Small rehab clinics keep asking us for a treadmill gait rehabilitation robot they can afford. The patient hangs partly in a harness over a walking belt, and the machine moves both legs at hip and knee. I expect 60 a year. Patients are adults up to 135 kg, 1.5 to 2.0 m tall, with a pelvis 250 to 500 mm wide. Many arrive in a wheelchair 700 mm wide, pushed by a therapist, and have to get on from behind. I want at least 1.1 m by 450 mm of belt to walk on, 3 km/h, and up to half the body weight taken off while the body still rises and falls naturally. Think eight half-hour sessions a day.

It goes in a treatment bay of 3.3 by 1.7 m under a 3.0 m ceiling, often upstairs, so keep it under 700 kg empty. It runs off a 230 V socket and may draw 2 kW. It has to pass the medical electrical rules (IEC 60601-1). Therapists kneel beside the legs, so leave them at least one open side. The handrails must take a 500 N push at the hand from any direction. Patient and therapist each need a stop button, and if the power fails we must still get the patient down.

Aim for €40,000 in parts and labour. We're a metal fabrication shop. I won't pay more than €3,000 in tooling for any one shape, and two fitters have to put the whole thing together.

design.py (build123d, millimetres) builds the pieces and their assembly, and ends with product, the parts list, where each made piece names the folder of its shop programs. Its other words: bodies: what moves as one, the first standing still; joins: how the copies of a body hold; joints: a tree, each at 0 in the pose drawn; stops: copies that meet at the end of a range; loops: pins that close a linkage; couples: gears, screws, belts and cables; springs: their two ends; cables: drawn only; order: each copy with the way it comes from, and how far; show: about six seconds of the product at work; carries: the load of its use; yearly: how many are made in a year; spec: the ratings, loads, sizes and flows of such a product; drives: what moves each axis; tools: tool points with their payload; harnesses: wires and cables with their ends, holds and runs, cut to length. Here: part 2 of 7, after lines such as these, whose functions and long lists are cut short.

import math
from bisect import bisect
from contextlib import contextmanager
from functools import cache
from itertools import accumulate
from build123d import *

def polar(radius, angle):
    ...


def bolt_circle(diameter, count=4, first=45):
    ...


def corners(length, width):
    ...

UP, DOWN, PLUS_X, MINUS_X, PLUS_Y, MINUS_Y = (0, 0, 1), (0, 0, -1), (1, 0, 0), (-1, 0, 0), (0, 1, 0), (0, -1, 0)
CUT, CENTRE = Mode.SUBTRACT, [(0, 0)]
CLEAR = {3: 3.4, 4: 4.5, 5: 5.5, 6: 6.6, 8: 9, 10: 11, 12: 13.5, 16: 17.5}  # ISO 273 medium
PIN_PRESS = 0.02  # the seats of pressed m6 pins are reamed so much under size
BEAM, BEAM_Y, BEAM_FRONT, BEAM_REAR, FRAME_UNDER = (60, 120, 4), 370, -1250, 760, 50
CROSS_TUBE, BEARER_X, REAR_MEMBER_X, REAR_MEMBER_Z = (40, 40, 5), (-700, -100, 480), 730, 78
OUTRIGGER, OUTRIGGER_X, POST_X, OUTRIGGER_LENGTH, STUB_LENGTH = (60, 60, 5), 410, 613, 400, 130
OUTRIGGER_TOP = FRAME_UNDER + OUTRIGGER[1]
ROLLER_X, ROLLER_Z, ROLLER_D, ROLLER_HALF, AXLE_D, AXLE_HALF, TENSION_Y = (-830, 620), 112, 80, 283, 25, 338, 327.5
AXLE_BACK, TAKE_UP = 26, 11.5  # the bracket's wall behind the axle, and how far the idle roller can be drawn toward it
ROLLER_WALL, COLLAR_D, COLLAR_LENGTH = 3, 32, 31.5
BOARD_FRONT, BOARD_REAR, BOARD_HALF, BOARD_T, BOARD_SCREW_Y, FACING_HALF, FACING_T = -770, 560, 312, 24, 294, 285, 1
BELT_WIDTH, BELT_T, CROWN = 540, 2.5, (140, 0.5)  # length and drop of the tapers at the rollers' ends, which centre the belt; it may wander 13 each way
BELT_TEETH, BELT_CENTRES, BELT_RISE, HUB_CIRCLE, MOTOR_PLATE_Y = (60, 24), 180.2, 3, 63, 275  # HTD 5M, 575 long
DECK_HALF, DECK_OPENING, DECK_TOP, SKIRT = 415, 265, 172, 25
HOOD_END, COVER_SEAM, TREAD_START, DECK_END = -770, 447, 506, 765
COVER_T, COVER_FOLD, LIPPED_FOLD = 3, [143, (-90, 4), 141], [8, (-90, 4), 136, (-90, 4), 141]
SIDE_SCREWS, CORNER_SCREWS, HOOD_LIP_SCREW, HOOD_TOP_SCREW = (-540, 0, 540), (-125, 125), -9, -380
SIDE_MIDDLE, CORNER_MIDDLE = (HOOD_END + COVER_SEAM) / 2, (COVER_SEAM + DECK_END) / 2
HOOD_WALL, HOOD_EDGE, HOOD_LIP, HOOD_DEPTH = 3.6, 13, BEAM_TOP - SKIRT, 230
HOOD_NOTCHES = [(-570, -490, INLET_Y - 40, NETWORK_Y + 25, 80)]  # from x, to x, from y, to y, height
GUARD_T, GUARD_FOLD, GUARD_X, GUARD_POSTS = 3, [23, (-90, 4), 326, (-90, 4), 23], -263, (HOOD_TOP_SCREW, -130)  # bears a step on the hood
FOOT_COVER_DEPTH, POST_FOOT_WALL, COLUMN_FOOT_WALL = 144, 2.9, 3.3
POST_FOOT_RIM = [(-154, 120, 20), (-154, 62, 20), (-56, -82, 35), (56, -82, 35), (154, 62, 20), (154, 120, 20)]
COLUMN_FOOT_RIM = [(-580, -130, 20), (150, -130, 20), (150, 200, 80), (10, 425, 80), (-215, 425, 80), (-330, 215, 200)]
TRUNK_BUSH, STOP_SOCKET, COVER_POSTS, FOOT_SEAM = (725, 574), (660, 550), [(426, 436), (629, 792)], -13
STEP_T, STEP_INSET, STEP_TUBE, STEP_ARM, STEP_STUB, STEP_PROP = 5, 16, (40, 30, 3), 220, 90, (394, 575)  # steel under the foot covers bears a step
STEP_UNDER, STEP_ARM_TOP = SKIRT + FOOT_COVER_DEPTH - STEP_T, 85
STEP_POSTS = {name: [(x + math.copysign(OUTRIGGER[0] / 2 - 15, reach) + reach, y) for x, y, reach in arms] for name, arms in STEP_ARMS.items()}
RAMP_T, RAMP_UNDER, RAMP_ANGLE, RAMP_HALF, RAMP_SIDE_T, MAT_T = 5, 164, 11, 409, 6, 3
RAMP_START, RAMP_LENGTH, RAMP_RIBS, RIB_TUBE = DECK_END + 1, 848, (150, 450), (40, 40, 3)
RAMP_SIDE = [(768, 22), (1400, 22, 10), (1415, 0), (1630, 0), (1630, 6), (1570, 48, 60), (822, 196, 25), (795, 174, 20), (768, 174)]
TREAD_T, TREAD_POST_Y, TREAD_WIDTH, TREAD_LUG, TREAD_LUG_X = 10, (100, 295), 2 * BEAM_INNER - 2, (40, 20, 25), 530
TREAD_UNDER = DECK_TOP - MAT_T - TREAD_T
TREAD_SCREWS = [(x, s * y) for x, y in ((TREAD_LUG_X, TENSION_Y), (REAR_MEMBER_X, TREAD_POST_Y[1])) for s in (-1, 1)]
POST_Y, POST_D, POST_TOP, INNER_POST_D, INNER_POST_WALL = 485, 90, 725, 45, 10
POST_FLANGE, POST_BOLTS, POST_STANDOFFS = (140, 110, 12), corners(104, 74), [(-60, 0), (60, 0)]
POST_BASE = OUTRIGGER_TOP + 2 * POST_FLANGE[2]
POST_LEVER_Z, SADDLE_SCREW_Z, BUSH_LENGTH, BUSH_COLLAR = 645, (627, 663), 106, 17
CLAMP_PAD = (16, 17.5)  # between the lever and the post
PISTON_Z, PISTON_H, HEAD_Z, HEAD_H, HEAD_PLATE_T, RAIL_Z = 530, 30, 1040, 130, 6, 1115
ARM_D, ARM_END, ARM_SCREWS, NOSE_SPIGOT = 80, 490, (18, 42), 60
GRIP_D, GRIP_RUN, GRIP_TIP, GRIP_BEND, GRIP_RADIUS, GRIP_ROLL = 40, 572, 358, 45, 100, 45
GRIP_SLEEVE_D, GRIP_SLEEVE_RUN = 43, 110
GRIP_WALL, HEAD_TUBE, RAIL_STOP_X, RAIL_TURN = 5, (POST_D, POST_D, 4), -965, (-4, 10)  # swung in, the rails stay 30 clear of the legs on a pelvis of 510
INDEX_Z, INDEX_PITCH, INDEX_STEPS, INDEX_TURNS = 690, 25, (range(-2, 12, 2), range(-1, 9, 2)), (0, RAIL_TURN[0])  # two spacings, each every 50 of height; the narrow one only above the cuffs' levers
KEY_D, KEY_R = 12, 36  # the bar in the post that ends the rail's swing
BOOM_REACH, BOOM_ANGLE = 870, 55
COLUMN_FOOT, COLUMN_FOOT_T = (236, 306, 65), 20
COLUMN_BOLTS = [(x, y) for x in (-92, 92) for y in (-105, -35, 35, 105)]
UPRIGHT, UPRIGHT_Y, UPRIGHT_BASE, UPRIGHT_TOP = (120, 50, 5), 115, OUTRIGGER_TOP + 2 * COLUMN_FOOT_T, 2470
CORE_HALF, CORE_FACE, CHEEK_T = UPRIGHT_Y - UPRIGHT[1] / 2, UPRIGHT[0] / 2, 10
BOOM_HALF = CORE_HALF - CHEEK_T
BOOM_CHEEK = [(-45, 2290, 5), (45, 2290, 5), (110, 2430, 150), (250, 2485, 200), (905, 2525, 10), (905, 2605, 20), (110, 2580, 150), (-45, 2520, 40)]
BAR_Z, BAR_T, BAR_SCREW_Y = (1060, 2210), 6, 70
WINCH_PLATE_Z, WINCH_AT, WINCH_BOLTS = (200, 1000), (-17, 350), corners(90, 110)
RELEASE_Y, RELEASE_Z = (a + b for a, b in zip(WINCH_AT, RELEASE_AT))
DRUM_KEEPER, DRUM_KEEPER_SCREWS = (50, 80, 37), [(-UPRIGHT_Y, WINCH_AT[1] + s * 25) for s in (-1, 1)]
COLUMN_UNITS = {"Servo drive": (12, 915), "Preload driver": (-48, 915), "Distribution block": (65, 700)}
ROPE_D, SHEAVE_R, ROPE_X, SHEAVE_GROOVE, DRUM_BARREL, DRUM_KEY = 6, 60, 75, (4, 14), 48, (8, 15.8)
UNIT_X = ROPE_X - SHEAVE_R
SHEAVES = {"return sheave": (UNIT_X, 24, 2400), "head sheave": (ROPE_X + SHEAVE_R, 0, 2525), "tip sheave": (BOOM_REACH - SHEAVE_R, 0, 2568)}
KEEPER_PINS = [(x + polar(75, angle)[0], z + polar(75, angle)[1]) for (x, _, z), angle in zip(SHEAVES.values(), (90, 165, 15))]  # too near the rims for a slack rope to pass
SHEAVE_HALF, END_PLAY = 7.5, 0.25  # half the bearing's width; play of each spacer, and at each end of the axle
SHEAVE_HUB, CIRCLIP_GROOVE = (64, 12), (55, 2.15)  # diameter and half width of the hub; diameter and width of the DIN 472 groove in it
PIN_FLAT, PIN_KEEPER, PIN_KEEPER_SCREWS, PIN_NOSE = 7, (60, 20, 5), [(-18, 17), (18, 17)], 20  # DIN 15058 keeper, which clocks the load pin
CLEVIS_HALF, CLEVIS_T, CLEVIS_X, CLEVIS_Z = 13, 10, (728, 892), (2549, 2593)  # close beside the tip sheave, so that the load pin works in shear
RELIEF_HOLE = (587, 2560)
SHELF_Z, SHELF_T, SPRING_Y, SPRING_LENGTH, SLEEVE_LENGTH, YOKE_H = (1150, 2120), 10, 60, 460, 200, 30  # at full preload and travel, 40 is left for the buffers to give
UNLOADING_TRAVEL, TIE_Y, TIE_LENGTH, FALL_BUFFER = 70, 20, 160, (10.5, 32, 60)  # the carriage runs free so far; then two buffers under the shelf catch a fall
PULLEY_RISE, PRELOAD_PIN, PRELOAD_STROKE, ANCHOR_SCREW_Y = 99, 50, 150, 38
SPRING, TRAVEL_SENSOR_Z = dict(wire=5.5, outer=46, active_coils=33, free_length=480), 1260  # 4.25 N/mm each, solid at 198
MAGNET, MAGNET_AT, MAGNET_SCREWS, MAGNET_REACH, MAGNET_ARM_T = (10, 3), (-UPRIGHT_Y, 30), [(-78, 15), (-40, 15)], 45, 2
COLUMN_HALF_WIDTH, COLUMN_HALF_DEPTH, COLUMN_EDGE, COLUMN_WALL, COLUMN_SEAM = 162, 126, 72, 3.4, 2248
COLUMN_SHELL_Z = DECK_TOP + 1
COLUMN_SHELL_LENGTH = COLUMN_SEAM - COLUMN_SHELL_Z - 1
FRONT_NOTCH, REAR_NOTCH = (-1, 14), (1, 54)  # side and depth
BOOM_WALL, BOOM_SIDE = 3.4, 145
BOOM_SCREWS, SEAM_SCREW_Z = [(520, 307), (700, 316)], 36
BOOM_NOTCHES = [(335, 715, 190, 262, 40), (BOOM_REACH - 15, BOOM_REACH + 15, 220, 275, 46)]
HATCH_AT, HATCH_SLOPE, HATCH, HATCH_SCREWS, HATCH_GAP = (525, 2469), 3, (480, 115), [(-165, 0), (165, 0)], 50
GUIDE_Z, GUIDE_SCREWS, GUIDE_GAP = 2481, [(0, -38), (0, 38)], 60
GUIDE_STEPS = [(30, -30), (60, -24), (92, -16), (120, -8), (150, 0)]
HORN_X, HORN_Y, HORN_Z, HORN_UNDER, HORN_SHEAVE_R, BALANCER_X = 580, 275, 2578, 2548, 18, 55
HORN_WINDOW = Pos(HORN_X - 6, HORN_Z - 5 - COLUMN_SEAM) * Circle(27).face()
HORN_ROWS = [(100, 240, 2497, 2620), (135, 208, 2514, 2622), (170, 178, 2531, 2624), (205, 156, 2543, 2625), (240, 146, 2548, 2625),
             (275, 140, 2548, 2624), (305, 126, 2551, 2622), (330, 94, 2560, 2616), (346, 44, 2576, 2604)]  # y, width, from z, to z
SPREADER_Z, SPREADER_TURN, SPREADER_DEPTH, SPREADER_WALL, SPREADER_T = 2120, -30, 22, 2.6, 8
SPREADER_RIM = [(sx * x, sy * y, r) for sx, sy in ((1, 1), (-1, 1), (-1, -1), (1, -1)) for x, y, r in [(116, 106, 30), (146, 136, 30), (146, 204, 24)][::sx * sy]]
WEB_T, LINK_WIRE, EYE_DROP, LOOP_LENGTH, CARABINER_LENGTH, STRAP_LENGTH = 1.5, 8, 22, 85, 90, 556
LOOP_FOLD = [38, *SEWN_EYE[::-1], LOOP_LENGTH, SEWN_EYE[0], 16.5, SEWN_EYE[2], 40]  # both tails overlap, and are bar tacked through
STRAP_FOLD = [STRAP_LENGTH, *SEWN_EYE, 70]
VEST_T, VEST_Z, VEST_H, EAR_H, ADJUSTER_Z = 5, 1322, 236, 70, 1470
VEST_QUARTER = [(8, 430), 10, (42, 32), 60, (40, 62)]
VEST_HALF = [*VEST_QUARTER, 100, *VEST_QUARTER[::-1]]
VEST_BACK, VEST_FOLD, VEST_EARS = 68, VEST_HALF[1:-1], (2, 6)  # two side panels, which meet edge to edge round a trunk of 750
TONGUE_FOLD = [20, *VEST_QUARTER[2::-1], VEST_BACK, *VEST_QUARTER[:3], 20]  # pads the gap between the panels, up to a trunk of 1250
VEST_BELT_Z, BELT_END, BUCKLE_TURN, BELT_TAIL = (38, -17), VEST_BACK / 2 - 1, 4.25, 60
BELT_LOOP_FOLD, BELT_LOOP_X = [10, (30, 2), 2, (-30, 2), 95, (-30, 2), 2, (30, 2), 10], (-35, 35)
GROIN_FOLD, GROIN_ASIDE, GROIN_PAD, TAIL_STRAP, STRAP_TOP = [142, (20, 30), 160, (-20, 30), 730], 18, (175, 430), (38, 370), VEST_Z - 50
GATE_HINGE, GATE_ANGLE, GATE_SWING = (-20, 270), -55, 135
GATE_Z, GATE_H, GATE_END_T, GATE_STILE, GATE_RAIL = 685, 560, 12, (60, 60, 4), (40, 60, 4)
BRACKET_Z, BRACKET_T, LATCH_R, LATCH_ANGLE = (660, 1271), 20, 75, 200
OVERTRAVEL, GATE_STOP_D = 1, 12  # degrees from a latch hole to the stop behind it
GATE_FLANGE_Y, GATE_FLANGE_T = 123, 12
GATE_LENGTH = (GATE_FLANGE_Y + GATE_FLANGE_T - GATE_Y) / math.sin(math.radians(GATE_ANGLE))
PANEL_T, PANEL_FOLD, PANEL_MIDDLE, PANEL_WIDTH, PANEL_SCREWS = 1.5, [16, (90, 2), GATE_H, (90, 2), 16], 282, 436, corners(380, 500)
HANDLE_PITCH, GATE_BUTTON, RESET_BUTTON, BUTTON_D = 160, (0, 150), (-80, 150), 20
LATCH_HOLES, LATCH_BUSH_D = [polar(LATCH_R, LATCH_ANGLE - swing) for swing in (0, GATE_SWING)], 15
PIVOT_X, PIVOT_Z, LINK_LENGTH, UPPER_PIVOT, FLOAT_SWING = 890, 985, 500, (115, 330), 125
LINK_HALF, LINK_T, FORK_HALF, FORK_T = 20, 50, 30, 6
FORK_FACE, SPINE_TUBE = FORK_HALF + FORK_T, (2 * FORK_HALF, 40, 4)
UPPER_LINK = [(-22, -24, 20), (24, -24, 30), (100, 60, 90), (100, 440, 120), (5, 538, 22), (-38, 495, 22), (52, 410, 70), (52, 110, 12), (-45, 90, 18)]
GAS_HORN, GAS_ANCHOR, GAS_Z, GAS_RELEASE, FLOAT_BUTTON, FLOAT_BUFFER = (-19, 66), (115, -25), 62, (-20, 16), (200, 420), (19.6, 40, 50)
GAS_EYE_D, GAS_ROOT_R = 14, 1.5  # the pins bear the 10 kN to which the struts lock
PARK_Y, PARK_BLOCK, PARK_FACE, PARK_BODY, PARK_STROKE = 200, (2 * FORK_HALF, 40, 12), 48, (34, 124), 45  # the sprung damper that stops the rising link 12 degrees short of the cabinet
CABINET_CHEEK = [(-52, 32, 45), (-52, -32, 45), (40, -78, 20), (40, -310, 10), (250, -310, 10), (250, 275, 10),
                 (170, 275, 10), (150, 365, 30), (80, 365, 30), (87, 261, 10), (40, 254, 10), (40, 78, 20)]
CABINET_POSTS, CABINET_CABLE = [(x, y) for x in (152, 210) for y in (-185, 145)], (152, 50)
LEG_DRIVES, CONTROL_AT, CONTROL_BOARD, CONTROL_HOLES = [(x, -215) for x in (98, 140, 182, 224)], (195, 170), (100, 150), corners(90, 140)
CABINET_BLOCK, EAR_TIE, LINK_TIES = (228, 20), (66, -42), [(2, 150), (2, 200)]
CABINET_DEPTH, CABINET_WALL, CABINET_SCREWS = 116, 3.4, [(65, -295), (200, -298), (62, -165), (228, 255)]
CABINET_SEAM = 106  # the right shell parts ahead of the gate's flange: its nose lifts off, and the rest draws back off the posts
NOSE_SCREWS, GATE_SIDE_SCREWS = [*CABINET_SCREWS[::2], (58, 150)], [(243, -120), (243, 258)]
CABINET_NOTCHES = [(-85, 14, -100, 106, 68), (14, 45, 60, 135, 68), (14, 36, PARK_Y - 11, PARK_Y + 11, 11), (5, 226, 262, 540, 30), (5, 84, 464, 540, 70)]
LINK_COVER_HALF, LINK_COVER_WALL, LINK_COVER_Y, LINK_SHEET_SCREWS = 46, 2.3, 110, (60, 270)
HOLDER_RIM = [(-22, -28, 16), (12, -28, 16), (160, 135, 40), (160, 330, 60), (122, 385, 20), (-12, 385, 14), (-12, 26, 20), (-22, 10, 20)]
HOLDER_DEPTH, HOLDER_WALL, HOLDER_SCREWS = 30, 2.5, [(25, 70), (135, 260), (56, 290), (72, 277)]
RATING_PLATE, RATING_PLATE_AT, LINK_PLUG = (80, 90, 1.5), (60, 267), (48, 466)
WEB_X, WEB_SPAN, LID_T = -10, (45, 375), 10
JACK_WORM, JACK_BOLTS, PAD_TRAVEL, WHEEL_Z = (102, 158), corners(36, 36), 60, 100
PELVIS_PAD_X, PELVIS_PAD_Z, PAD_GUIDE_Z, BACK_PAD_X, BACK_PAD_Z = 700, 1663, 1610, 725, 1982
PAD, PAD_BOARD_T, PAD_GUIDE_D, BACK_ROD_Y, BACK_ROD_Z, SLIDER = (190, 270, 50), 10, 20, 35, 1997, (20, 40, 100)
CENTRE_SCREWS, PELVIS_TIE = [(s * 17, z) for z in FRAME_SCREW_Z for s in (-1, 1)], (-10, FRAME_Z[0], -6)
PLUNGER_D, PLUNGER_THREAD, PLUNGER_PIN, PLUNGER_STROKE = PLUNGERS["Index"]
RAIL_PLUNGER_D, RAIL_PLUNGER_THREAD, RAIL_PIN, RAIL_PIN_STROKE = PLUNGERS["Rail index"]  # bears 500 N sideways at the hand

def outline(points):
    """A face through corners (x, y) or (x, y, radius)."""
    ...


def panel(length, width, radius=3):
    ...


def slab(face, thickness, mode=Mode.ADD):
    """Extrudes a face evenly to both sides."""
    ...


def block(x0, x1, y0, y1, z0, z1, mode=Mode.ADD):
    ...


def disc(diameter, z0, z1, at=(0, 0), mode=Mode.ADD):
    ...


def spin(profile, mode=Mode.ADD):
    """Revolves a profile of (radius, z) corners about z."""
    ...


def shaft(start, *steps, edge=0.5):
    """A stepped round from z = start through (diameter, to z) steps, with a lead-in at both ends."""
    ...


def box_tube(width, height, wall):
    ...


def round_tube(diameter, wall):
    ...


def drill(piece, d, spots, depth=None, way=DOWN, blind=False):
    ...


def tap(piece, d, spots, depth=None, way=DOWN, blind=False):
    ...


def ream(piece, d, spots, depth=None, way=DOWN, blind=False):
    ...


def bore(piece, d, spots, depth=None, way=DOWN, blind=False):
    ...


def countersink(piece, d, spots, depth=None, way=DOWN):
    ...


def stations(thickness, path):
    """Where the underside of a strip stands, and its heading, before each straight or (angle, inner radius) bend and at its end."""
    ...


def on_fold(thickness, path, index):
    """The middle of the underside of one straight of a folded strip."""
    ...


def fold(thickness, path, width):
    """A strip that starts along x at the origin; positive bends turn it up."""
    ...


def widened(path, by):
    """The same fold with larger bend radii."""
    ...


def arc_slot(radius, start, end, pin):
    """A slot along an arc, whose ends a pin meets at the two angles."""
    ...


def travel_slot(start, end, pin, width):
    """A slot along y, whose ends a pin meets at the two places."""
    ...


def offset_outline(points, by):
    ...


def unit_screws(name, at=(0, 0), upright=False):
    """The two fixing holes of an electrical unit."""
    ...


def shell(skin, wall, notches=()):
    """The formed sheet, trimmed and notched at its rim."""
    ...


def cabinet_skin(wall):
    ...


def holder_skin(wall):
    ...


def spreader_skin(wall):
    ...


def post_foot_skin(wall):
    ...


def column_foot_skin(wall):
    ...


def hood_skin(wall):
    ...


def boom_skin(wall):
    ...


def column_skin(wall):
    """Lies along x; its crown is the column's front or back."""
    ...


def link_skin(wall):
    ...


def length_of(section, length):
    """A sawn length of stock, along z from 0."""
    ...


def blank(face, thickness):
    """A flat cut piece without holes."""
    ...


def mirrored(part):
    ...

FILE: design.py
def make_axle_bracket():
    r = AXLE_D / 2
    with BuildPart() as bracket:  # open above, so that the deck lifts out with its rollers
        slab(outline([(-50, -26), (AXLE_BACK, -26), (AXLE_BACK, 20), (0, 20), (0, -r, 8), (-50, -r)]), 25)
        drill(bracket, CLEAR[8], [(AXLE_BACK, 0, 0)], AXLE_BACK, MINUS_X)
    return bracket.part


def tapped_post(diameter, length, thread):
    with BuildPart() as post:
        disc(diameter, 0, length)
        tap(post, thread, CENTRE, 12, blind=True)
    return post.part


def make_tread_post():
    return tapped_post(20, TREAD_UNDER - REAR_MEMBER_Z - CROSS_TUBE[1] / 2, 5)


def make_guard_post():
    return tapped_post(20, HOOD_DEPTH - HOOD_LIP - GUARD_T, 4)


def make_cover_post():
    return tapped_post(12, STEP_UNDER - OUTRIGGER_TOP, 4)


def make_step_post():
    return tapped_post(20, STEP_UNDER - STEP_ARM_TOP, 4)


def make_step_arm():
    return length_of(box_tube(*STEP_TUBE), STEP_ARM)


def make_step_stub():
    return length_of(box_tube(*STEP_TUBE), STEP_STUB)


def make_roller_tube():
    r, end = ROLLER_D / 2, ROLLER_HALF - 3
    half = [(r, end - CROWN[0]), (r - CROWN[1], end), (r - ROLLER_WALL, end)]
    with BuildPart() as tube:
        spin([*((x, -z) for x, z in half[::-1]), *half])
    return tube.part


def make_roller_hub(driven=False):
    with BuildPart() as hub:
        shaft(-30, (ROLLER_D - 5.96, -3), (ROLLER_D - 2 * CROWN[1], 0))
        bore(hub, 44, CENTRE)
        bore(hub, 51.98, CENTRE, 15, blind=True)  # 52 N7, seat of a 6205
        if driven:
            tap(hub, 5, bolt_circle(HUB_CIRCLE), 12, blind=True)
    return hub.part


def make_drive_hub():
    return make_roller_hub(driven=True)


def make_roller_axle():
    with BuildPart() as axle:
        disc(AXLE_D, -AXLE_HALF, AXLE_HALF)
        tap(axle, 8, [(AXLE_D / 2, 0, s * TENSION_Y) for s in (-1, 1)], AXLE_D, MINUS_X)
    return axle.part


def make_axle_collar():
    with BuildPart() as collar:
        extrude(round_tube(COLLAR_D, 3), COLLAR_LENGTH, dir=UP)
        tap(collar, 4, [(0, COLLAR_D / 2, COLLAR_LENGTH / 2)], 5, MINUS_Y)
    return collar.part


def deck_outline(half):
    return Pos((BOARD_FRONT + BOARD_REAR) / 2, 0) * panel(BOARD_REAR - BOARD_FRONT, 2 * half, 10)


def make_deck_board():
    with BuildPart() as board:
        slab(deck_outline(BOARD_HALF), BOARD_T)
        countersink(board, 6, [(x, s * BOARD_SCREW_Y) for x in BEARER_X for s in (-1, 1)])
    return board.part


def make_deck_facing():
    return blank(deck_outline(FACING_HALF), FACING_T)  # waxed; the belt slides on it


def skirt_notch(along, width):
    """Clears an outrigger with its sill, and the trunk, behind a foot cover"""
    return Pos(COVER_FOLD[2] / 2, along) * panel(2 * (OUTRIGGER_TOP + 40 - SKIRT), width, 6)


CORNER_NOTCH, SIDE_NOTCH = skirt_notch(0, 104), skirt_notch(SIDE_MIDDLE - OUTRIGGER_X, 180)


def deck_cover(path, length, screws, notch=None):
    top = len(path) - 3
    screw = path[top] / 2 + path[top + 1][1] + COVER_T - DECK_HALF + BEAM_Y
    face = Plane(on_fold(COVER_T, path, top))
    with BuildPart() as cover:
        fold(COVER_T, path, length - 2)
        if notch is not None:
            slab(on_fold(COVER_T, path, top + 2) * notch, 4 * COVER_T, CUT)
        drill(cover, 5, [tuple(face.from_local_coords((screw, y, COVER_T))) for y in screws], COVER_T, tuple(round(-v) for v in face.z_dir))
    return cover.part


def make_side_cover():
    return deck_cover(LIPPED_FOLD, COVER_SEAM - HOOD_END, SIDE_SCREWS)


def make_corner_cover():
    return deck_cover(COVER_FOLD, DECK_END - COVER_SEAM, CORNER_SCREWS, CORNER_NOTCH)


def make_column_side_cover():
    return deck_cover(LIPPED_FOLD, COVER_SEAM - HOOD_END, SIDE_SCREWS, SIDE_NOTCH)


def make_motor_hood():
    with BuildPart() as hood:
        shell(hood_skin, HOOD_WALL, HOOD_NOTCHES)
        split(bisect_by=Plane.YZ, keep=Keep.BOTTOM)
        drill(hood, 5, [(x, s * BEAM_Y, z + HOOD_WALL) for x, z in ((HOOD_LIP_SCREW, HOOD_LIP), (HOOD_TOP_SCREW, HOOD_DEPTH)) for s in (-1, 1)], HOOD_WALL)
    return hood.part


def make_hood_guard():
    top = on_fold(GUARD_T, GUARD_FOLD, 2)
    with BuildPart() as guard:
        fold(GUARD_T, GUARD_FOLD, 2 * BEAM_Y + 30)
        drill(guard, 5, [tuple((top * Pos(HOOD_TOP_SCREW - GUARD_X, s * BEAM_Y, GUARD_T)).position) for s in (-1, 1)], GUARD_T, MINUS_X)
    return guard.part


POST_WINDOW = Circle(POST_D / 2 + 2).face()


def make_post_foot_cover():
    with BuildPart() as cover:
        shell(post_foot_skin, POST_FOOT_WALL)
        split(bisect_by=Plane((0, POST_Y - DECK_HALF - 1, 0), z_dir=MINUS_Y))
        slab(Pos(0, 0, FOOT_COVER_DEPTH) * POST_WINDOW, 10, CUT)
        drill(cover, 5, POST_STANDOFFS, POST_FOOT_WALL)
    return cover.part


def column_opening(ahead=0):
    x, y = polar(BOOM_REACH - ahead / 2, BOOM_ANGLE)
    return Pos(x - POST_X, y - POST_Y) * Rot(0, 0, BOOM_ANGLE) * panel(COLUMN_FOOT[0] + 4 + ahead, COLUMN_FOOT[1] + 12, COLUMN_FOOT[2] + 2)


def column_foot_cover(end, holes=()):
    """Parted through the post, so that the front half comes off with the column standing."""
    screws = [(x - POST_X, y - POST_Y) for x, y in COVER_POSTS] + POST_STANDOFFS
    with BuildPart() as cover:
        shell(column_foot_skin, COLUMN_FOOT_WALL)
        split(bisect_by=Plane((0, DECK_HALF + 1 - POST_Y, 0), z_dir=PLUS_Y))
        split(bisect_by=Plane((FOOT_SEAM + 0.5 * end, 0, 0), z_dir=(end, 0, 0)))
        slab(Pos(0, 0, FOOT_COVER_DEPTH) * POST_WINDOW, 10, CUT)
        slab(Pos(0, 0, FOOT_COVER_DEPTH) * column_opening(), 10, CUT)
        drill(cover, 5, [at for at in screws if at[0] * end > 0], COLUMN_FOOT_WALL)
        for d, (x, y) in holes:
            drill(cover, d, [(x - POST_X, y - POST_Y)], COLUMN_FOOT_WALL)
    return cover.part


def make_front_foot_cover():
    return column_foot_cover(-1)


def make_rear_foot_cover():
    return column_foot_cover(1, [(25, TRUNK_BUSH), (20.5, STOP_SOCKET)])


def make_post_step_plate():
    with BuildPart() as plate:
        slab(tread_of(POST_FOOT_RIM), STEP_T)
        split(bisect_by=Plane((0, POST_Y - DECK_HALF - 2, 0), z_dir=MINUS_Y))
        slab(POST_WINDOW, STEP_T, CUT)
        drill(plate, 5, POST_STANDOFFS)
        countersink(plate, 4, [(x - POST_X, y + POST_Y) for x, y in STEP_POSTS["post"]])
    return plate.part


def tread_of(rim):
    """The flat of a foot cover's crown."""
    return offset_outline(rim, -STEP_INSET)


def column_step_plate(k, far, opening, posts):
    end, local = 2 * k - 1, lambda spots: [(x - POST_X, y - POST_Y) for x, y in spots]
    with BuildPart() as plate:
        slab(tread_of(COLUMN_FOOT_RIM), STEP_T)
        block(FOOT_SEAM + end, 600 * end, DECK_HALF + 2 - POST_Y, far - POST_Y, -STEP_T, STEP_T, Mode.INTERSECT)
        for window in (POST_WINDOW, *opening):
            slab(window, STEP_T, CUT)
        drill(plate, 5, [POST_STANDOFFS[k], local(COVER_POSTS)[k]])
        countersink(plate, 4, local(posts))
    return plate.part


def make_front_step_plate():
    behind_post = Pos(0, 230) * panel(260, 400, 10)
    return column_step_plate(0, 640, [column_opening(ahead=20), behind_post], [*STEP_POSTS["front"], STEP_PROP])  # the trunk climbs into the column ahead of its foot


def make_rear_step_plate():
    bush, socket = (Pos(x - POST_X, y - POST_Y) for x, y in (TRUNK_BUSH, STOP_SOCKET))
    return column_step_plate(1, 820, [column_opening(), bush * Pos(15, 0) * panel(62, 32, 15), socket * panel(40, 40, 18)], STEP_POSTS["rear"])


TREAD = Pos((TREAD_START + RAMP_START) / 2, 0)


def make_tread_plate():
    with BuildPart() as plate:
        block(TREAD_START, RAMP_START, -TREAD_WIDTH / 2, TREAD_WIDTH / 2, -TREAD_T / 2, TREAD_T / 2)
        for s in (-1, 1):  # under the corner covers, for the key that tensions the belt
            slab(TREAD * Pos(60, s * TREAD_WIDTH / 2) * panel(44, 134, 8), TREAD_T, CUT)
        countersink(plate, 5, TREAD_SCREWS)
    return plate.part


def make_ramp_plate():
    return blank(outline(corners(RAMP_LENGTH, 2 * RAMP_HALF)), RAMP_T)


def make_ramp_side():
    return blank(outline(RAMP_SIDE), RAMP_SIDE_T)


def make_ramp_rib():
    return blank(box_tube(*RIB_TUBE), 2 * RAMP_HALF)


def make_ramp_mat():
    return blank(panel(RAMP_LENGTH, 2 * RAMP_HALF - 10), MAT_T)


def make_tread_mat():
    return blank(TREAD * panel(RAMP_START - TREAD_START, 2 * DECK_OPENING - 2), MAT_T)


# ---------------------------------------------------------------- Handrails

def make_post_flange():
    with BuildPart() as flange:
        slab(panel(*POST_FLANGE[:2], 16), POST_FLANGE[2])
        drill(flange, CLEAR[10], POST_BOLTS)
        tap(flange, 4, POST_STANDOFFS)
    return flange.part


def make_post_tube():
    with BuildPart() as tube:
        extrude(round_tube(POST_D, 3), POST_TOP - POST_BASE, dir=UP)
        drill(tube, CLEAR[10], [(POST_D / 2, 0, POST_LEVER_Z - POST_BASE)], 4, MINUS_X)
        drill(tube, CLEAR[6], [(POST_D / 2, 0, z - POST_BASE) for z in SADDLE_SCREW_Z], 4, MINUS_X)
        drill(tube, RAIL_PLUNGER_D + 0.25, [(0, POST_D / 2, INDEX_Z - POST_BASE)], 6, MINUS_Y)
    return tube.part


def make_post_key():
    with BuildPart() as key:
        disc(KEY_D, 0, POST_TOP - BUSH_LENGTH - POST_BASE - 5)
    return key.part


def make_post_bush():
    seat = POST_D - 6.4
    with BuildPart() as bush:
        shaft(-BUSH_LENGTH, (seat, 0), (POST_D, BUSH_COLLAR), edge=2)
        bore(bush, INNER_POST_D + 0.2, CENTRE)
        drill(bush, CLAMP_PAD[0] + 0.25, [(seat / 2, 0, POST_LEVER_Z - POST_TOP)], 22, MINUS_X)
        tap(bush, 6, [(seat / 2, 0, z - POST_TOP) for z in SADDLE_SCREW_Z], 20, MINUS_X)
        tap(bush, RAIL_PLUNGER_D, [(0, seat / 2, INDEX_Z - POST_TOP)], 24, MINUS_Y)
    return bush.part


def make_clamp_saddle():
    with BuildPart() as saddle:
        block(-10, 10, -15, 15, -44, 30)
        tap(saddle, 10, [(10, 0, 0)], 20, MINUS_X)
        drill(saddle, CLEAR[6], [(10, 0, z - POST_LEVER_Z) for z in SADDLE_SCREW_Z], 20, MINUS_X)
    return saddle.part


def make_clamp_pad():
    with BuildPart() as pad:
        disc(CLAMP_PAD[0], 0, CLAMP_PAD[1])
    return pad.part


def inner_post(hand):
    with BuildPart() as post:
        extrude(round_tube(INNER_POST_D, INNER_POST_WALL), HEAD_Z + HEAD_H - PISTON_Z, dir=UP)
        drill(post, 8, [(INNER_POST_D / 2, 0, PISTON_H / 2)], INNER_POST_D, MINUS_X)
        for k, turn in enumerate(INDEX_TURNS):
            inboard = hand * (90 - turn)
            ream(post, RAIL_PIN + 0.03, [(*polar(INNER_POST_D / 2, inboard), INDEX_Z - PISTON_Z + n * INDEX_PITCH) for n in INDEX_STEPS[k]], INNER_POST_WALL + 4, (*polar(-1, inboard), 0))
    return post.part


def make_left_inner_post():
    return inner_post(1)


def make_right_inner_post():
    return inner_post(-1)


def make_post_guide():
    swing = (RAIL_TURN[1] - RAIL_TURN[0]) / 2
    flank = lambda r, s: tuple((Rot(0, 0, s * swing - 90) * Pos(r, s * KEY_D / 2)).position)[:2]
    root = KEY_R - KEY_D / 2 - 0.5
    with BuildPart() as guide:
        disc(POST_D - 6.4, 0, PISTON_H)
        extrude(outline([flank(60, -1), (*flank(root, -1), 6), (*flank(root, 1), 6), flank(60, 1)]), PISTON_H, dir=UP, mode=CUT)  # way for the key
        bore(guide, INNER_POST_D + 0.1, CENTRE)
        for s in (-1, 1):
            drill(guide, 8, [(s * (POST_D / 2 - 3.2), 0, PISTON_H / 2)], 21, (-s, 0, 0))
    return guide.part


def make_post_head():
    return length_of(box_tube(*HEAD_TUBE), HEAD_H - 2 * HEAD_PLATE_T)


def make_head_plate():
    with BuildPart() as plate:
        slab(panel(POST_D, POST_D, 8), HEAD_PLATE_T)
        drill(plate, INNER_POST_D + 0.2, CENTRE)
    return plate.part


def make_rail_arm():
    with BuildPart() as arm:
        extrude(round_tube(ARM_D, 3), ARM_END - POST_D / 2, dir=DOWN)
        drill(arm, 8.2, [(ARM_D / 2, 0, -z) for z in ARM_SCREWS], 4, MINUS_X)
    return arm.part


def make_arm_nose():
    r, seat = ARM_D / 2, ARM_D / 2 - 3.15
    with BuildPart() as nose:
        spin([(0, -NOSE_SPIGOT), (seat - 1, -NOSE_SPIGOT), (seat, 1 - NOSE_SPIGOT), (seat, 0), (r, 0), (r, 42, 17), (0, 42)])
        bore(nose, GRIP_D + 0.3, CENTRE)
        tap(nose, 8, [(seat, 0, -z) for z in ARM_SCREWS], 18, MINUS_X)
    return nose.part


def bent_grip(section, straight):
    with BuildLine(Plane.XZ) as path:
        run = Line((0, GRIP_RUN - straight), (0, GRIP_RUN))
        bend = JernArc(run @ 1, run % 1, GRIP_RADIUS, -GRIP_BEND)
        Line(bend @ 1, bend @ 1 + (bend % 1) * GRIP_TIP)
    sweep(Pos(run @ 0) * section, path.wire())


def make_rail_grip():
    with BuildPart() as grip:
        bent_grip(round_tube(GRIP_D, GRIP_WALL), GRIP_RUN)
        for roll in (-GRIP_ROLL, 0, GRIP_ROLL):  # the tips stand upright when the rails are set narrow
            drill(grip, 8.2, [(*polar(-GRIP_D / 2, roll), NOSE_SPIGOT - ARM_SCREWS[1])], GRIP_WALL + 1, (*polar(1, roll), 0))
    return grip.part


def make_grip_sleeve():
    with BuildPart() as sleeve:
        bent_grip(round_tube(GRIP_SLEEVE_D, (GRIP_SLEEVE_D - GRIP_D) / 2 + 0.1), GRIP_SLEEVE_RUN)
    return sleeve.part


def make_button_clamp():
    with BuildPart() as clamp:
        slab(outline([(-31, -31, 24), (31, -31, 24), (31, 32, 3), (-31, 32, 3)]), 12)
        drill(clamp, GRIP_SLEEVE_D + 0.4, CENTRE)
        tap(clamp, 4, [(0, 32, 0)], 13, MINUS_Y)
        tap(clamp, 6, [(0, -31, 0)], 10, PLUS_Y)
    return clamp.part


# ---------------------------------------------------------------- Column, boom and weight support

def make_column_foot():
    with BuildPart() as foot:
        slab(panel(*COLUMN_FOOT), COLUMN_FOOT_T)
        drill(foot, CLEAR[16], COLUMN_BOLTS)
    return foot.part


def make_upright():
    with BuildPart() as upright:
        extrude(box_tube(*UPRIGHT), UPRIGHT_TOP - UPRIGHT_BASE, dir=UP)
        tap(upright, 4, [(CORE_FACE, 0, TRAVEL_SENSOR_Z - UPRIGHT_BASE + z) for z, _ in unit_screws("Travel sensor")], UPRIGHT[2], MINUS_X)
        tap(upright, 5, [(CORE_FACE, 0, z - UPRIGHT_BASE) for _, z in DRUM_KEEPER_SCREWS], UPRIGHT[2], MINUS_X)
        for s in (-1, 1):
            tap(upright, 4, [(0, s * UPRIGHT[1] / 2, COLUMN_SEAM + SEAM_SCREW_Z - UPRIGHT_BASE)], UPRIGHT[2], (0, -s, 0))
        drill(upright, 25, [(UNIT_X, UPRIGHT[1] / 2, SHEAVES["return sheave"][2] - UPRIGHT_BASE)], UPRIGHT[1], MINUS_Y)
    return upright.part


def make_boom_cheek():
    with BuildPart() as cheek:
        slab(outline(BOOM_CHEEK), CHEEK_T)
        *axles, tip = [(x, z) for x, _, z in SHEAVES.values()]
        ream(cheek, 20, axles)
        drill(cheek, 22, [tip])  # ways in for the load pin and its keeper's screws
        drill(cheek, 12, [(tip[0] + x, tip[1] + z) for x, z in PIN_KEEPER_SCREWS])
        drill(cheek, 20, [RELIEF_HOLE])  # the relief rope on one side, the load pin's lead on the other
        tap(cheek, 6, KEEPER_PINS)
        tap(cheek, 4, [(x, COLUMN_SEAM + z) for x, z in BOOM_SCREWS])
    return cheek.part


def make_clevis_plate():
    (x, _, z), (rear, front), (under, over) = SHEAVES["tip sheave"], CLEVIS_X, CLEVIS_Z
    with BuildPart() as plate:  # its nose passes under the rope's keeper
        slab(outline([(rear, under), (x - 20, z - 32, 20), (x + 20, z - 32, 10), (x + 36, under, 5), (front, under),
                      (front, z + 10), (x + 60, z + 10, 10), (x + 34, z + 30, 10), (x - 34, z + 30, 20), (rear, over)]), CLEVIS_T)
        ream(plate, 20, [(x, z)])
        tap(plate, 6, [(x + along, z + up) for along, up in PIN_KEEPER_SCREWS])
    return plate.part


def make_clevis_bridge():
    return blank(outline(corners(2 * BOOM_HALF, CLEVIS_Z[1] - CLEVIS_Z[0])), CLEVIS_T)


def make_winch_plate():
    with BuildPart() as plate:
        slab(Pos(0, sum(WINCH_PLATE_Z) / 2) * panel(2 * UPRIGHT_Y, WINCH_PLATE_Z[1] - WINCH_PLATE_Z[0]), 8)
        drill(plate, CLEAR[8], [(WINCH_AT[0] + y, WINCH_AT[1] + z) for y, z in WINCH_BOLTS])
        drill(plate, 14, [(RELEASE_Y, RELEASE_Z)])
        tap(plate, 4, [spot for name, at in COLUMN_UNITS.items() for spot in unit_screws(name, at, upright=True)])
    return plate.part


def make_cover_bar():
    with BuildPart() as bar:
        slab(panel(2 * UPRIGHT_Y, 40), BAR_T)
        tap(bar, 4, [(s * BAR_SCREW_Y, 0) for s in (-1, 1)])
    return bar.part


def make_shelf():
    with BuildPart() as shelf:
        Box(2 * CORE_HALF, 70, SHELF_T)
        drill(shelf, CLEAR[8], [(s * y, 0) for y in (SPRING_Y, ANCHOR_SCREW_Y) for s in (-1, 1)])
        drill(shelf, 13, [(s * TIE_Y, 0) for s in (-1, 1)])
    return shelf.part


def make_boom_floor():
    with BuildPart() as floor:
        Box(380, 2 * BOOM_HALF, 4)
        tap(floor, 4, HATCH_SCREWS + [(BALANCER_X + s * 72, 0) for s in (-1, 1)])
    return floor.part


def make_guide_plate():
    with BuildPart() as plate:
        slab(outline([(-20, -BOOM_HALF), (30, -BOOM_HALF), (30, BOOM_HALF), (-20, BOOM_HALF), (-20, 18), (14, 18, 5), (14, -18, 5), (-20, -18)]), 6)
        tap(plate, 4, GUIDE_SCREWS)
    return plate.part


def make_horn_bracket():
    root = CORE_HALF - HORN_Y + HORN_SHEAVE_R
    with BuildPart() as bracket:
        slab(outline([(root, -20), (12, -14, 8), (12, 10, 8), (root, 10)]), 8)
        tap(bracket, 6, CENTRE)
    return bracket.part


def hinge_bracket(latch):
    root = UPRIGHT_Y + UPRIGHT[1] / 2 - GATE_HINGE[1]
    with BuildPart() as bracket:
        slab(outline([(-30, root), (30, root), (30, 30, 28), (-30, 30, 28)]), BRACKET_T)
        ream(bracket, 20, CENTRE)
        if latch:
            tap(bracket, PLUNGER_D, [(0, -LATCH_R)])
        else:
            ream(bracket, GATE_STOP_D - PIN_PRESS, [(0, -LATCH_R)])
    return bracket.part


def make_upper_hinge_bracket():
    return hinge_bracket(latch=True)


def make_lower_hinge_bracket():
    return hinge_bracket(latch=False)


def make_rope_drum():
    core = SHEAVE_R - ROPE_D / 2
    with BuildPart() as drum:  # five turns in one layer on a plain barrel
        shaft(0, (140, 6), (2 * core, 6 + DRUM_BARREL), (140, 12 + DRUM_BARREL))
        bore(drum, 25, CENTRE)
        block(0, DRUM_KEY[1], -DRUM_KEY[0] / 2, DRUM_KEY[0] / 2, 0, 12 + DRUM_BARREL, CUT)  # DIN 6885 keyway 8 x 7
        drill(drum, 7, [(0, 62)], 6)  # the rope's swaged end
    return drum.part


def make_drum_washer():
    return blank(round_tube(41, 15), 6)


def make_drum_keeper():
    width, height, depth = DRUM_KEEPER
    face = WINCH_AT[0] - SHEAVE_R - ROPE_D / 2 - 2  # so near the turns that none can climb over another
    with BuildPart() as keeper:
        block(face - width, face, WINCH_AT[1] - height / 2, WINCH_AT[1] + height / 2, 0, depth)
        drill(keeper, CLEAR[5], DRUM_KEEPER_SCREWS)
    return keeper.part


def make_load_pin_keeper():
    with BuildPart() as keeper:
        slab(Pos(0, PIN_FLAT + PIN_KEEPER[1] / 2) * panel(*PIN_KEEPER[:2]), PIN_KEEPER[2])
        drill(keeper, CLEAR[6], PIN_KEEPER_SCREWS)
    return keeper.part

def make_sheave():
    root, (floor, mouth), (hub, face) = SHEAVE_R - ROPE_D / 2, SHEAVE_GROOVE, SHEAVE_HUB
    with BuildPart() as sheave:
        shaft(-10, (132, 10))
        shaft(-face, (hub, face))
        spin([(root, -floor / 2), (66, -mouth / 2), (66, mouth / 2), (root, floor / 2)], CUT)
        bore(sheave, 45, CENTRE)
        bore(sheave, 51.98, CENTRE, face + SHEAVE_HALF, blind=True)  # 52 N7, seat of a 6304
        disc(CIRCLIP_GROOVE[0], SHEAVE_HALF, SHEAVE_HALF + CIRCLIP_GROOVE[1], mode=CUT)
    return sheave.part


def tapped_axle(length, diameter=20, thread=10):
    with BuildPart() as axle:
        shaft(-length / 2, (diameter, length / 2))
        for s in (-1, 1):
            tap(axle, thread, [(0, 0, s * length / 2)], thread + 8, (0, 0, -s), blind=True)
    return axle.part


def make_sheave_axle():
    return tapped_axle(2 * (CORE_HALF + END_PLAY), thread=8)


def make_pulley_pin():
    return tapped_axle(50, thread=8)


def make_sheave_spacer(length=BOOM_HALF - SHEAVE_HALF - END_PLAY):
    return length_of(round_tube(25, 2), length)


def make_long_sheave_spacer():
    return make_sheave_spacer(BOOM_HALF - SHEAVE_HALF - END_PLAY + SHEAVES["return sheave"][1])


def make_short_sheave_spacer():
    return make_sheave_spacer(BOOM_HALF - SHEAVE_HALF - END_PLAY - SHEAVES["return sheave"][1])


def make_pulley_spacer():
    with BuildPart() as spacer:
        shaft(0, (25, 12.9 - SHEAVE_HALF), edge=0.3)
        bore(spacer, 20.1, CENTRE)
    return spacer.part


def spring_yoke(height):
    return outline([(-85, 0), (85, 0), (85, YOKE_H), (25, YOKE_H, 8), (25, height), (13, height), (13, YOKE_H, 8),
                    (-13, YOKE_H, 8), (-13, height), (-25, height), (-25, YOKE_H, 8), (-85, YOKE_H)])


def make_pulley_carriage():
    with BuildPart() as carriage:
        slab(spring_yoke(PULLEY_RISE + 20), 40)
        ream(carriage, 22, [(s * SPRING_Y, 0, 0) for s in (-1, 1)], YOKE_H, PLUS_Y)
        ream(carriage, 20, [(25, PULLEY_RISE, 0)], 50, MINUS_X)
        tap(carriage, 4, MAGNET_SCREWS, 8, blind=True)
        tap(carriage, 10, [(s * TIE_Y, 0, 0) for s in (-1, 1)], 20, PLUS_Y, blind=True)
    return carriage.part


def make_magnet_arm():
    with BuildPart() as arm:
        slab(Pos(-78, 23) * panel(94, 32, 6), MAGNET_ARM_T)
        drill(arm, CLEAR[4], MAGNET_SCREWS)
    return arm.part


def make_preload_beam():
    with BuildPart() as beam:
        slab(spring_yoke(PRELOAD_PIN + 16), 40)
        drill(beam, 16.25, [(s * SPRING_Y, 0, 0) for s in (-1, 1)], YOKE_H, PLUS_Y)
        tap(beam, 8, [(s * ANCHOR_SCREW_Y, 0, 0) for s in (-1, 1)], 17, PLUS_Y, blind=True)
        ream(beam, 10 - PIN_PRESS, [(25, PRELOAD_PIN, 0)], 50, MINUS_X)
    return beam.part


def make_spring_sleeve():
    half = (SLEEVE_LENGTH + YOKE_H) / 2
    with BuildPart() as sleeve:
        shaft(-YOKE_H, (22.06, 0), (32, SLEEVE_LENGTH))
        drill(sleeve, 16.25, [(0, 0, -YOKE_H)], half, UP)
        drill(sleeve, 16.25, CENTRE, half)
    return sleeve.part


def tapped_rod(diameter, length, thread=8):
    with BuildPart() as rod:
        disc(diameter, 0, length)
        tap(rod, thread, CENTRE, 2 * thread + 2, blind=True)
        tap(rod, thread, [(0, 0, 0)], 2 * thread + 2, UP, blind=True)
    return rod.part


def make_spring_rod():
    return tapped_rod(16, SHELF_Z[1] - SHELF_Z[0] - 10)  # screwed to the lower shelf; the top end floats in the anchor


def column_notches(side, depth):
    """Ways for the hinge brackets."""
    half = BRACKET_T / 2 + 4
    return [(z - COLUMN_SHELL_Z - half, z - COLUMN_SHELL_Z + half, *sorted((side * 140, side * 185)), depth) for z in BRACKET_Z]


def column_shell(side, depth, release=False):
    with BuildPart() as cover:
        shell(column_skin, COLUMN_WALL, column_notches(side, depth))
        block(0, COLUMN_SHELL_LENGTH, -200, 200, -1, 200, Mode.INTERSECT)
        drill(cover, 5, [(z - COLUMN_SHELL_Z, s * BAR_SCREW_Y) for z in BAR_Z for s in (-1, 1)], COLUMN_WALL)
        if release:
            drill(cover, 14, [(RELEASE_Z - COLUMN_SHELL_Z, RELEASE_Y)], COLUMN_WALL)
    return cover.part


def make_column_front_shell():
    return column_shell(*FRONT_NOTCH)


def make_column_rear_shell():
    return column_shell(*REAR_NOTCH, release=True)


def boom_shell(horn):
    crown = BOOM_SIDE + BOOM_WALL
    with BuildPart() as cover:
        shell(boom_skin, BOOM_WALL, BOOM_NOTCHES)
        split(bisect_by=Plane.ZX)
        drill(cover, 5, [(*at, crown + 1) for at in BOOM_SCREWS] + [(0, SEAM_SCREW_Z, COLUMN_HALF_WIDTH + BOOM_WALL + 1)], 6)
        if horn:
            slab(Pos(0, 0, BOOM_SIDE) * HORN_WINDOW, 50, CUT)
    return cover.part


def make_boom_front_shell():
    return boom_shell(horn=False)


def make_boom_rear_shell():
    return mirrored(boom_shell(horn=True))


def make_boom_horn():
    def horn_body(inset):
        last = HORN_ROWS[-1][0]
        return Solid.make_loft([(Plane((HORN_X, min(y, last - inset) - (y == HORN_ROWS[0][0]) * inset, (z0 + z1) / 2), PLUS_X, MINUS_Y)
                                 * panel(width - 2 * inset, z1 - z0 - 2 * inset, 0.47 * (z1 - z0) - inset)).outer_wire() for y, width, z0, z1 in HORN_ROWS])

    with BuildPart() as horn:
        add(horn_body(0))
        add(horn_body(3.5), mode=CUT)
        add(Pos(0, 0, COLUMN_SEAM) * Rot(90, 0, 0) * boom_skin(BOOM_WALL + 0.15).mirror(Plane.XY), mode=CUT)
        for diameter, drop in ((62, 6), (44, 12), (26, 18)):  # stepped rope outlet
            disc(diameter, HORN_UNDER - drop, HORN_UNDER + 3, (HORN_X, HORN_Y))
        with Locations((HORN_X, HORN_Y, HORN_UNDER - 6)):
            Cone(10, 6, 26, mode=CUT)
    return horn.part


def make_boom_hatch():
    with BuildPart() as hatch:
        slab(panel(*HATCH, 55), 3)
        drill(hatch, 5, HATCH_SCREWS)
    return hatch.part


def make_rope_guide():
    with BuildPart() as guide:
        shaft(-34, *GUIDE_STEPS, edge=1)
        drill(guide, 14, CENTRE)
        drill(guide, CLEAR[4], GUIDE_SCREWS, 24)
    return guide.part


# ---------------------------------------------------------------- Spreader and harness

VEST_FRONT = Plane((-stations(VEST_T, VEST_HALF)[-1][0].Y / 2, 0, 0), PLUS_Y, PLUS_X).location  # the vest's girth, laid round the rope's axis
VEST_PANELS = [Rot(0, 0, turn) * VEST_FRONT * on_fold(VEST_T, [VEST_BACK / 2, *VEST_HALF], 2) * Pos(-VEST_FOLD[0] / 2, 0) for turn in (0, 180)]
EARS = [place * on_fold(VEST_T, VEST_FOLD, k) * Rot(0, 180, 0) for place in VEST_PANELS for k in VEST_EARS]  # x along the vest, y up, z outward
STRAP_OUT = WEB_T + LINK_WIRE / 2


def make_spreader_plate():
    with BuildPart() as plate:
        slab(offset_outline(SPREADER_RIM, -11.5), SPREADER_T)
        tap(plate, 12, CENTRE)
        tap(plate, 8, [tuple((ear * Pos(0, 0, STRAP_OUT)).position)[:2] for ear in EARS])
    return plate.part


def make_spreader_cover():
    with BuildPart() as cover:
        shell(spreader_skin, SPREADER_WALL)
        drill(cover, 25, CENTRE, SPREADER_WALL)
    return cover.part


def strip(thickness, path, width):
    with BuildPart() as piece:
        fold(thickness, path, width)
    return piece.part


def make_hanger_loop():
    return strip(WEB_T, LOOP_FOLD, 25)


def make_hanging_strap():
    return strip(WEB_T, STRAP_FOLD, 38)


def vest_ear():
    half, foot = VEST_QUARTER[3] / 2 - 1, VEST_H / 2
    return outline([(-half, foot - 5), (half, foot - 5), (half, foot + EAR_H, 24), (-half, foot + EAR_H, 24)])


def make_vest():
    with BuildPart() as vest:
        fold(VEST_T, VEST_FOLD, VEST_H)
        for k in VEST_EARS:
            slab(on_fold(VEST_T, VEST_FOLD, k) * Pos(0, 0, VEST_T / 2) * vest_ear(), VEST_T)
    return vest.part


def tongue_fold():
    return widened(TONGUE_FOLD, -VEST_T)


def make_vest_tongue():
    return strip(VEST_T, tongue_fold(), VEST_H)


def belt_fold():
    """From the buckle round the vest, through the buckle, and back as a tail to pull."""
    girth = widened([BELT_END - 6, *VEST_HALF, VEST_BACK, *VEST_HALF, BELT_END], VEST_T)
    tail = widened([BELT_END, *VEST_QUARTER[:3], BELT_TAIL], VEST_T + WEB_T + 2 * BUCKLE_TURN)
    return [*girth, (-180, BUCKLE_TURN), *((-leg[0], leg[1]) if isinstance(leg, tuple) else leg for leg in tail)]


def make_vest_belt():
    return strip(WEB_T, belt_fold(), 38)


def make_belt_loop():
    return strip(WEB_T, BELT_LOOP_FOLD, 25)


def make_groin_strap():
    return strip(WEB_T, GROIN_FOLD, 38)


def make_tail_strap():
    return blank(panel(*TAIL_STRAP), WEB_T)


def make_strap_keeper():
    return blank(panel(52, 40, 6), VEST_T)


def make_groin_pad():
    return blank(panel(*GROIN_PAD, 35), VEST_T)


# ---------------------------------------------------------------- Gate

def make_gate_stile():
    return length_of(box_tube(*GATE_STILE), GATE_H)


def gate_disc(plate):
    """Closes the stile, and reaches out under the latch or over the stop."""
    Cylinder(LATCH_R + 18, GATE_END_T)
    slab(outline([(-100, -46), (38, -46, 10), (38, 30, 10), (75, 100), (-100, 100)]), GATE_END_T, Mode.INTERSECT)
    fillet([e for e in plate.edges().filter_by(Axis.Z) if e.center().length > LATCH_R], 10)
    ream(plate, 25, CENTRE)


def make_latch_disc():
    with BuildPart() as plate:
        gate_disc(plate)
        ream(plate, LATCH_BUSH_D, LATCH_HOLES)
    return plate.part


def make_stop_disc():
    with BuildPart() as plate:
        gate_disc(plate)
        slab(arc_slot(LATCH_R, LATCH_ANGLE - GATE_SWING - OVERTRAVEL, LATCH_ANGLE + OVERTRAVEL, GATE_STOP_D), GATE_END_T, CUT)
    return plate.part


def make_gate_rail():
    width, _, wall = GATE_RAIL
    with BuildPart() as rail:
        extrude(Pos(0, 0, GATE_STILE[0] / 2) * box_tube(*GATE_RAIL), GATE_LENGTH, dir=UP)
        split(bisect_by=Plane(Pos(0, 0, GATE_LENGTH) * Rot(0, -90 - GATE_ANGLE, 0)), keep=Keep.BOTTOM)
        for s in (-1, 1):
            tap(rail, 4, [(s * width / 2, 0, PANEL_MIDDLE + x) for x, _ in PANEL_SCREWS[:2]], wall, (-s, 0, 0))
    return rail.part


def make_gate_flange():
    with BuildPart() as flange:
        slab(Pos(172, GATE_Z + GATE_H / 2 - PIVOT_Z) * panel(124, GATE_H + 20, 12), GATE_FLANGE_T)
        drill(flange, CLEAR[12], CABINET_POSTS)
        drill(flange, 25, [CABINET_CABLE])
    return flange.part


def gate_panel(*holes):
    face = on_fold(PANEL_T, PANEL_FOLD, 2)
    with BuildPart() as sheet:
        fold(PANEL_T, PANEL_FOLD, PANEL_WIDTH)
        for spots, d in ((PANEL_SCREWS, 5), *holes):
            drill(sheet, d, [tuple((face * Pos(up, along)).position) for along, up in spots], PANEL_T, MINUS_X)
    return sheet.part


def make_gate_front_panel():
    return gate_panel(([(0, s * HANDLE_PITCH / 2) for s in (-1, 1)], CLEAR[6]))


def make_gate_rear_panel():
    return gate_panel((unit_screws("Stop button", GATE_BUTTON, upright=True), CLEAR[4]), ([GATE_BUTTON], 22), ([RESET_BUTTON], BUTTON_D + 0.5))


def make_gate_pin():
    length = BRACKET_Z[1] - BRACKET_Z[0] + BRACKET_T
    return tapped_rod(20, length)


# ---------------------------------------------------------------- Cabinet, parallelogram and holder

def lowest_stop():
    """The upper link's leading edge meets a buffer far from its pivot."""
    root, tip = (Vector(*UPPER_LINK[k][:2]) for k in (0, -1))
    edge = (tip - root).normalized()
    centre = root + edge * 90 + edge.rotate(Axis.Z, 90) * FLOAT_BUFFER[1] / 2
    return tuple(Vector(UPPER_PIVOT) + centre.rotate(Axis.Z, FLOAT_SWING))[:2]


FLOAT_STOPS = [(LINK_HALF + 10, 52), lowest_stop()]


def make_cabinet_cheek():
    with BuildPart() as cheek:
        slab(outline(CABINET_CHEEK), FORK_T)
        drill(cheek, 10.2, [*CENTRE, UPPER_PIVOT, *FLOAT_STOPS])
        ream(cheek, 20, [GAS_ANCHOR])
        drill(cheek, 25, [CABINET_CABLE])
        tap(cheek, 4, [*CABINET_SCREWS, NOSE_SCREWS[-1], *GATE_SIDE_SCREWS, EAR_TIE] + unit_screws("Fuse block", CABINET_BLOCK, upright=True) + [spot for at in LEG_DRIVES for spot in unit_screws("Servo drive", at, upright=True)])
        tap(cheek, 3, [(CONTROL_AT[0] + x, CONTROL_AT[1] + y) for x, y in CONTROL_HOLES])
    return cheek.part


def make_cabinet_spine():
    return length_of(box_tube(*SPINE_TUBE), 480)


def make_damper_block():
    with BuildPart() as plate:
        Box(*PARK_BLOCK)
        tap(plate, 20, CENTRE)
    return plate.part


def make_cabinet_post():
    with BuildPart() as post:
        disc(30, 0, GATE_FLANGE_Y - FORK_FACE)
        tap(post, 12, CENTRE, 22, blind=True)
    return post.part


def make_gas_spring_pin():
    r, shoulder, end = GAS_EYE_D / 2, GAS_Z - 6 - GAS_ROOT_R, GAS_Z + 6.5
    half = [(10.025, shoulder - 0.5), (9.5, shoulder), (r, shoulder, GAS_ROOT_R), (r, end - 0.5), (r - 0.5, end), (0, end)]
    with BuildPart() as pin:
        spin([*((x, -z, *radius) for x, z, *radius in half[::-1]), *half])
        for s in (-1, 1):
            tap(pin, 6, [(0, 0, s * end)], 11, (0, 0, -s), blind=True)
    return pin.part


def make_link_axle():
    return tapped_axle(2 * FORK_HALF)


def make_lower_link():
    with BuildPart() as link:
        slab(travel_slot(0, LINK_LENGTH, 2 * LINK_HALF, 2 * LINK_HALF), LINK_T)
        ream(link, 25, [(0, 0), (0, LINK_LENGTH)])
        tap(link, 4, LINK_TIES, 10, blind=True)
        tap(link, 4, [(-LINK_HALF, LINK_COVER_Y + y, 0) for y in LINK_SHEET_SCREWS], 10, PLUS_X, blind=True)
    return link.part


def make_upper_link():
    with BuildPart() as link:
        slab(outline(UPPER_LINK), LINK_T)
        ream(link, 25, [(0, 0), (0, LINK_LENGTH)])
        ream(link, 20, [GAS_HORN])
        tap(link, 6, [LINK_PLUG], 14, blind=True)  # the link hangs by it for coating; a screw closes it
    return link.part


def make_link_cover_back():
    with BuildPart() as back:
        slab(Pos(165, 0) * panel(340, 2 * LINK_COVER_HALF + 6, 20), 3)
        drill(back, CLEAR[4], [(x, 0) for x in LINK_SHEET_SCREWS])
    return back.part


def make_link_cover():
    with BuildPart() as cover:
        shell(link_skin, LINK_COVER_WALL)
    return cover.part


CABINET_WINDOWS = [Pos(0, y) * Rot(0, 0, -90) * travel_slot(CABINET_SEAM - 10, x, 34, 34) for x, y in (*CABINET_POSTS[2:], CABINET_CABLE)]


def cabinet_shell(fixings, keep=None):
    with BuildPart() as cover:
        shell(cabinet_skin, CABINET_WALL, CABINET_NOTCHES)
        drill(cover, 5, fixings, CABINET_WALL)
        if keep:
            split(bisect_by=Plane((CABINET_SEAM, 0, 0), z_dir=keep).offset(0.5))
        if keep == PLUS_X:
            for window in CABINET_WINDOWS:
                slab(Pos(0, 0, CABINET_DEPTH) * window, 20, CUT)
            drill(cover, BUTTON_D + 0.5, [(*FLOAT_BUTTON, CABINET_DEPTH + CABINET_WALL)], CABINET_WALL)
    return cover.part


def make_left_cabinet_shell():
    return cabinet_shell(CABINET_SCREWS)


def make_right_cabinet_shell():
    return mirrored(cabinet_shell(GATE_SIDE_SCREWS, PLUS_X))


def make_right_cabinet_nose():
    return mirrored(cabinet_shell(NOSE_SCREWS, MINUS_X))


def trim_ring(diameter):
    return blank(round_tube(diameter, 5), 2)


def make_pivot_ring():
    return trim_ring(74)


def make_holder_cheek():
    with BuildPart() as cheek:
        slab(offset_outline(HOLDER_RIM, HOLDER_WALL), FORK_T)
        drill(cheek, 10.2, [*CENTRE, UPPER_PIVOT])
        slab(Pos(*JACK_WORM) * Rot(0, 0, -90) * travel_slot(0, 70, 12, 12), FORK_T, CUT)
        drill(cheek, CLEAR[5], [(JACK_WORM[0] + x, JACK_WORM[1] + y) for x, y in JACK_BOLTS])
        tap(cheek, 4, HOLDER_SCREWS)
    return cheek.part


def make_holder_web():
    base = PIVOT_Z + LINK_LENGTH
    with BuildPart() as web:
        block(-FORK_HALF, FORK_HALF, base + WEB_SPAN[0], base + WEB_SPAN[1], -5, 5)
        tap(web, 8, CENTRE_SCREWS)
        drill(web, 16, [(0, PELVIS_PAD_Z)])
        drill(web, PAD_GUIDE_D + 0.5, [(0, PAD_GUIDE_Z)])
    return web.part


def make_holder_lid():
    with BuildPart() as lid:
        block(WEB_X - 5, 68, -FORK_HALF, FORK_HALF, -LID_T / 2, LID_T / 2)
    return lid.part


def holder_cover(wheel):
    with BuildPart() as cover:
        shell(holder_skin, HOLDER_WALL)
        drill(cover, 5, HOLDER_SCREWS, HOLDER_WALL)
        if wheel:
            drill(cover, 14, [JACK_WORM], HOLDER_WALL)
    return cover.part


def make_left_holder_cover():
    return holder_cover(wheel=True)


def make_right_holder_cover():
    return mirrored(holder_cover(wheel=False))


def make_rating_plate():
    with BuildPart() as plate:
        slab(Pos(*RATING_PLATE_AT) * panel(*RATING_PLATE[:2], 8), RATING_PLATE[2])
        drill(plate, CLEAR[4], HOLDER_SCREWS[2:])
    return plate.part
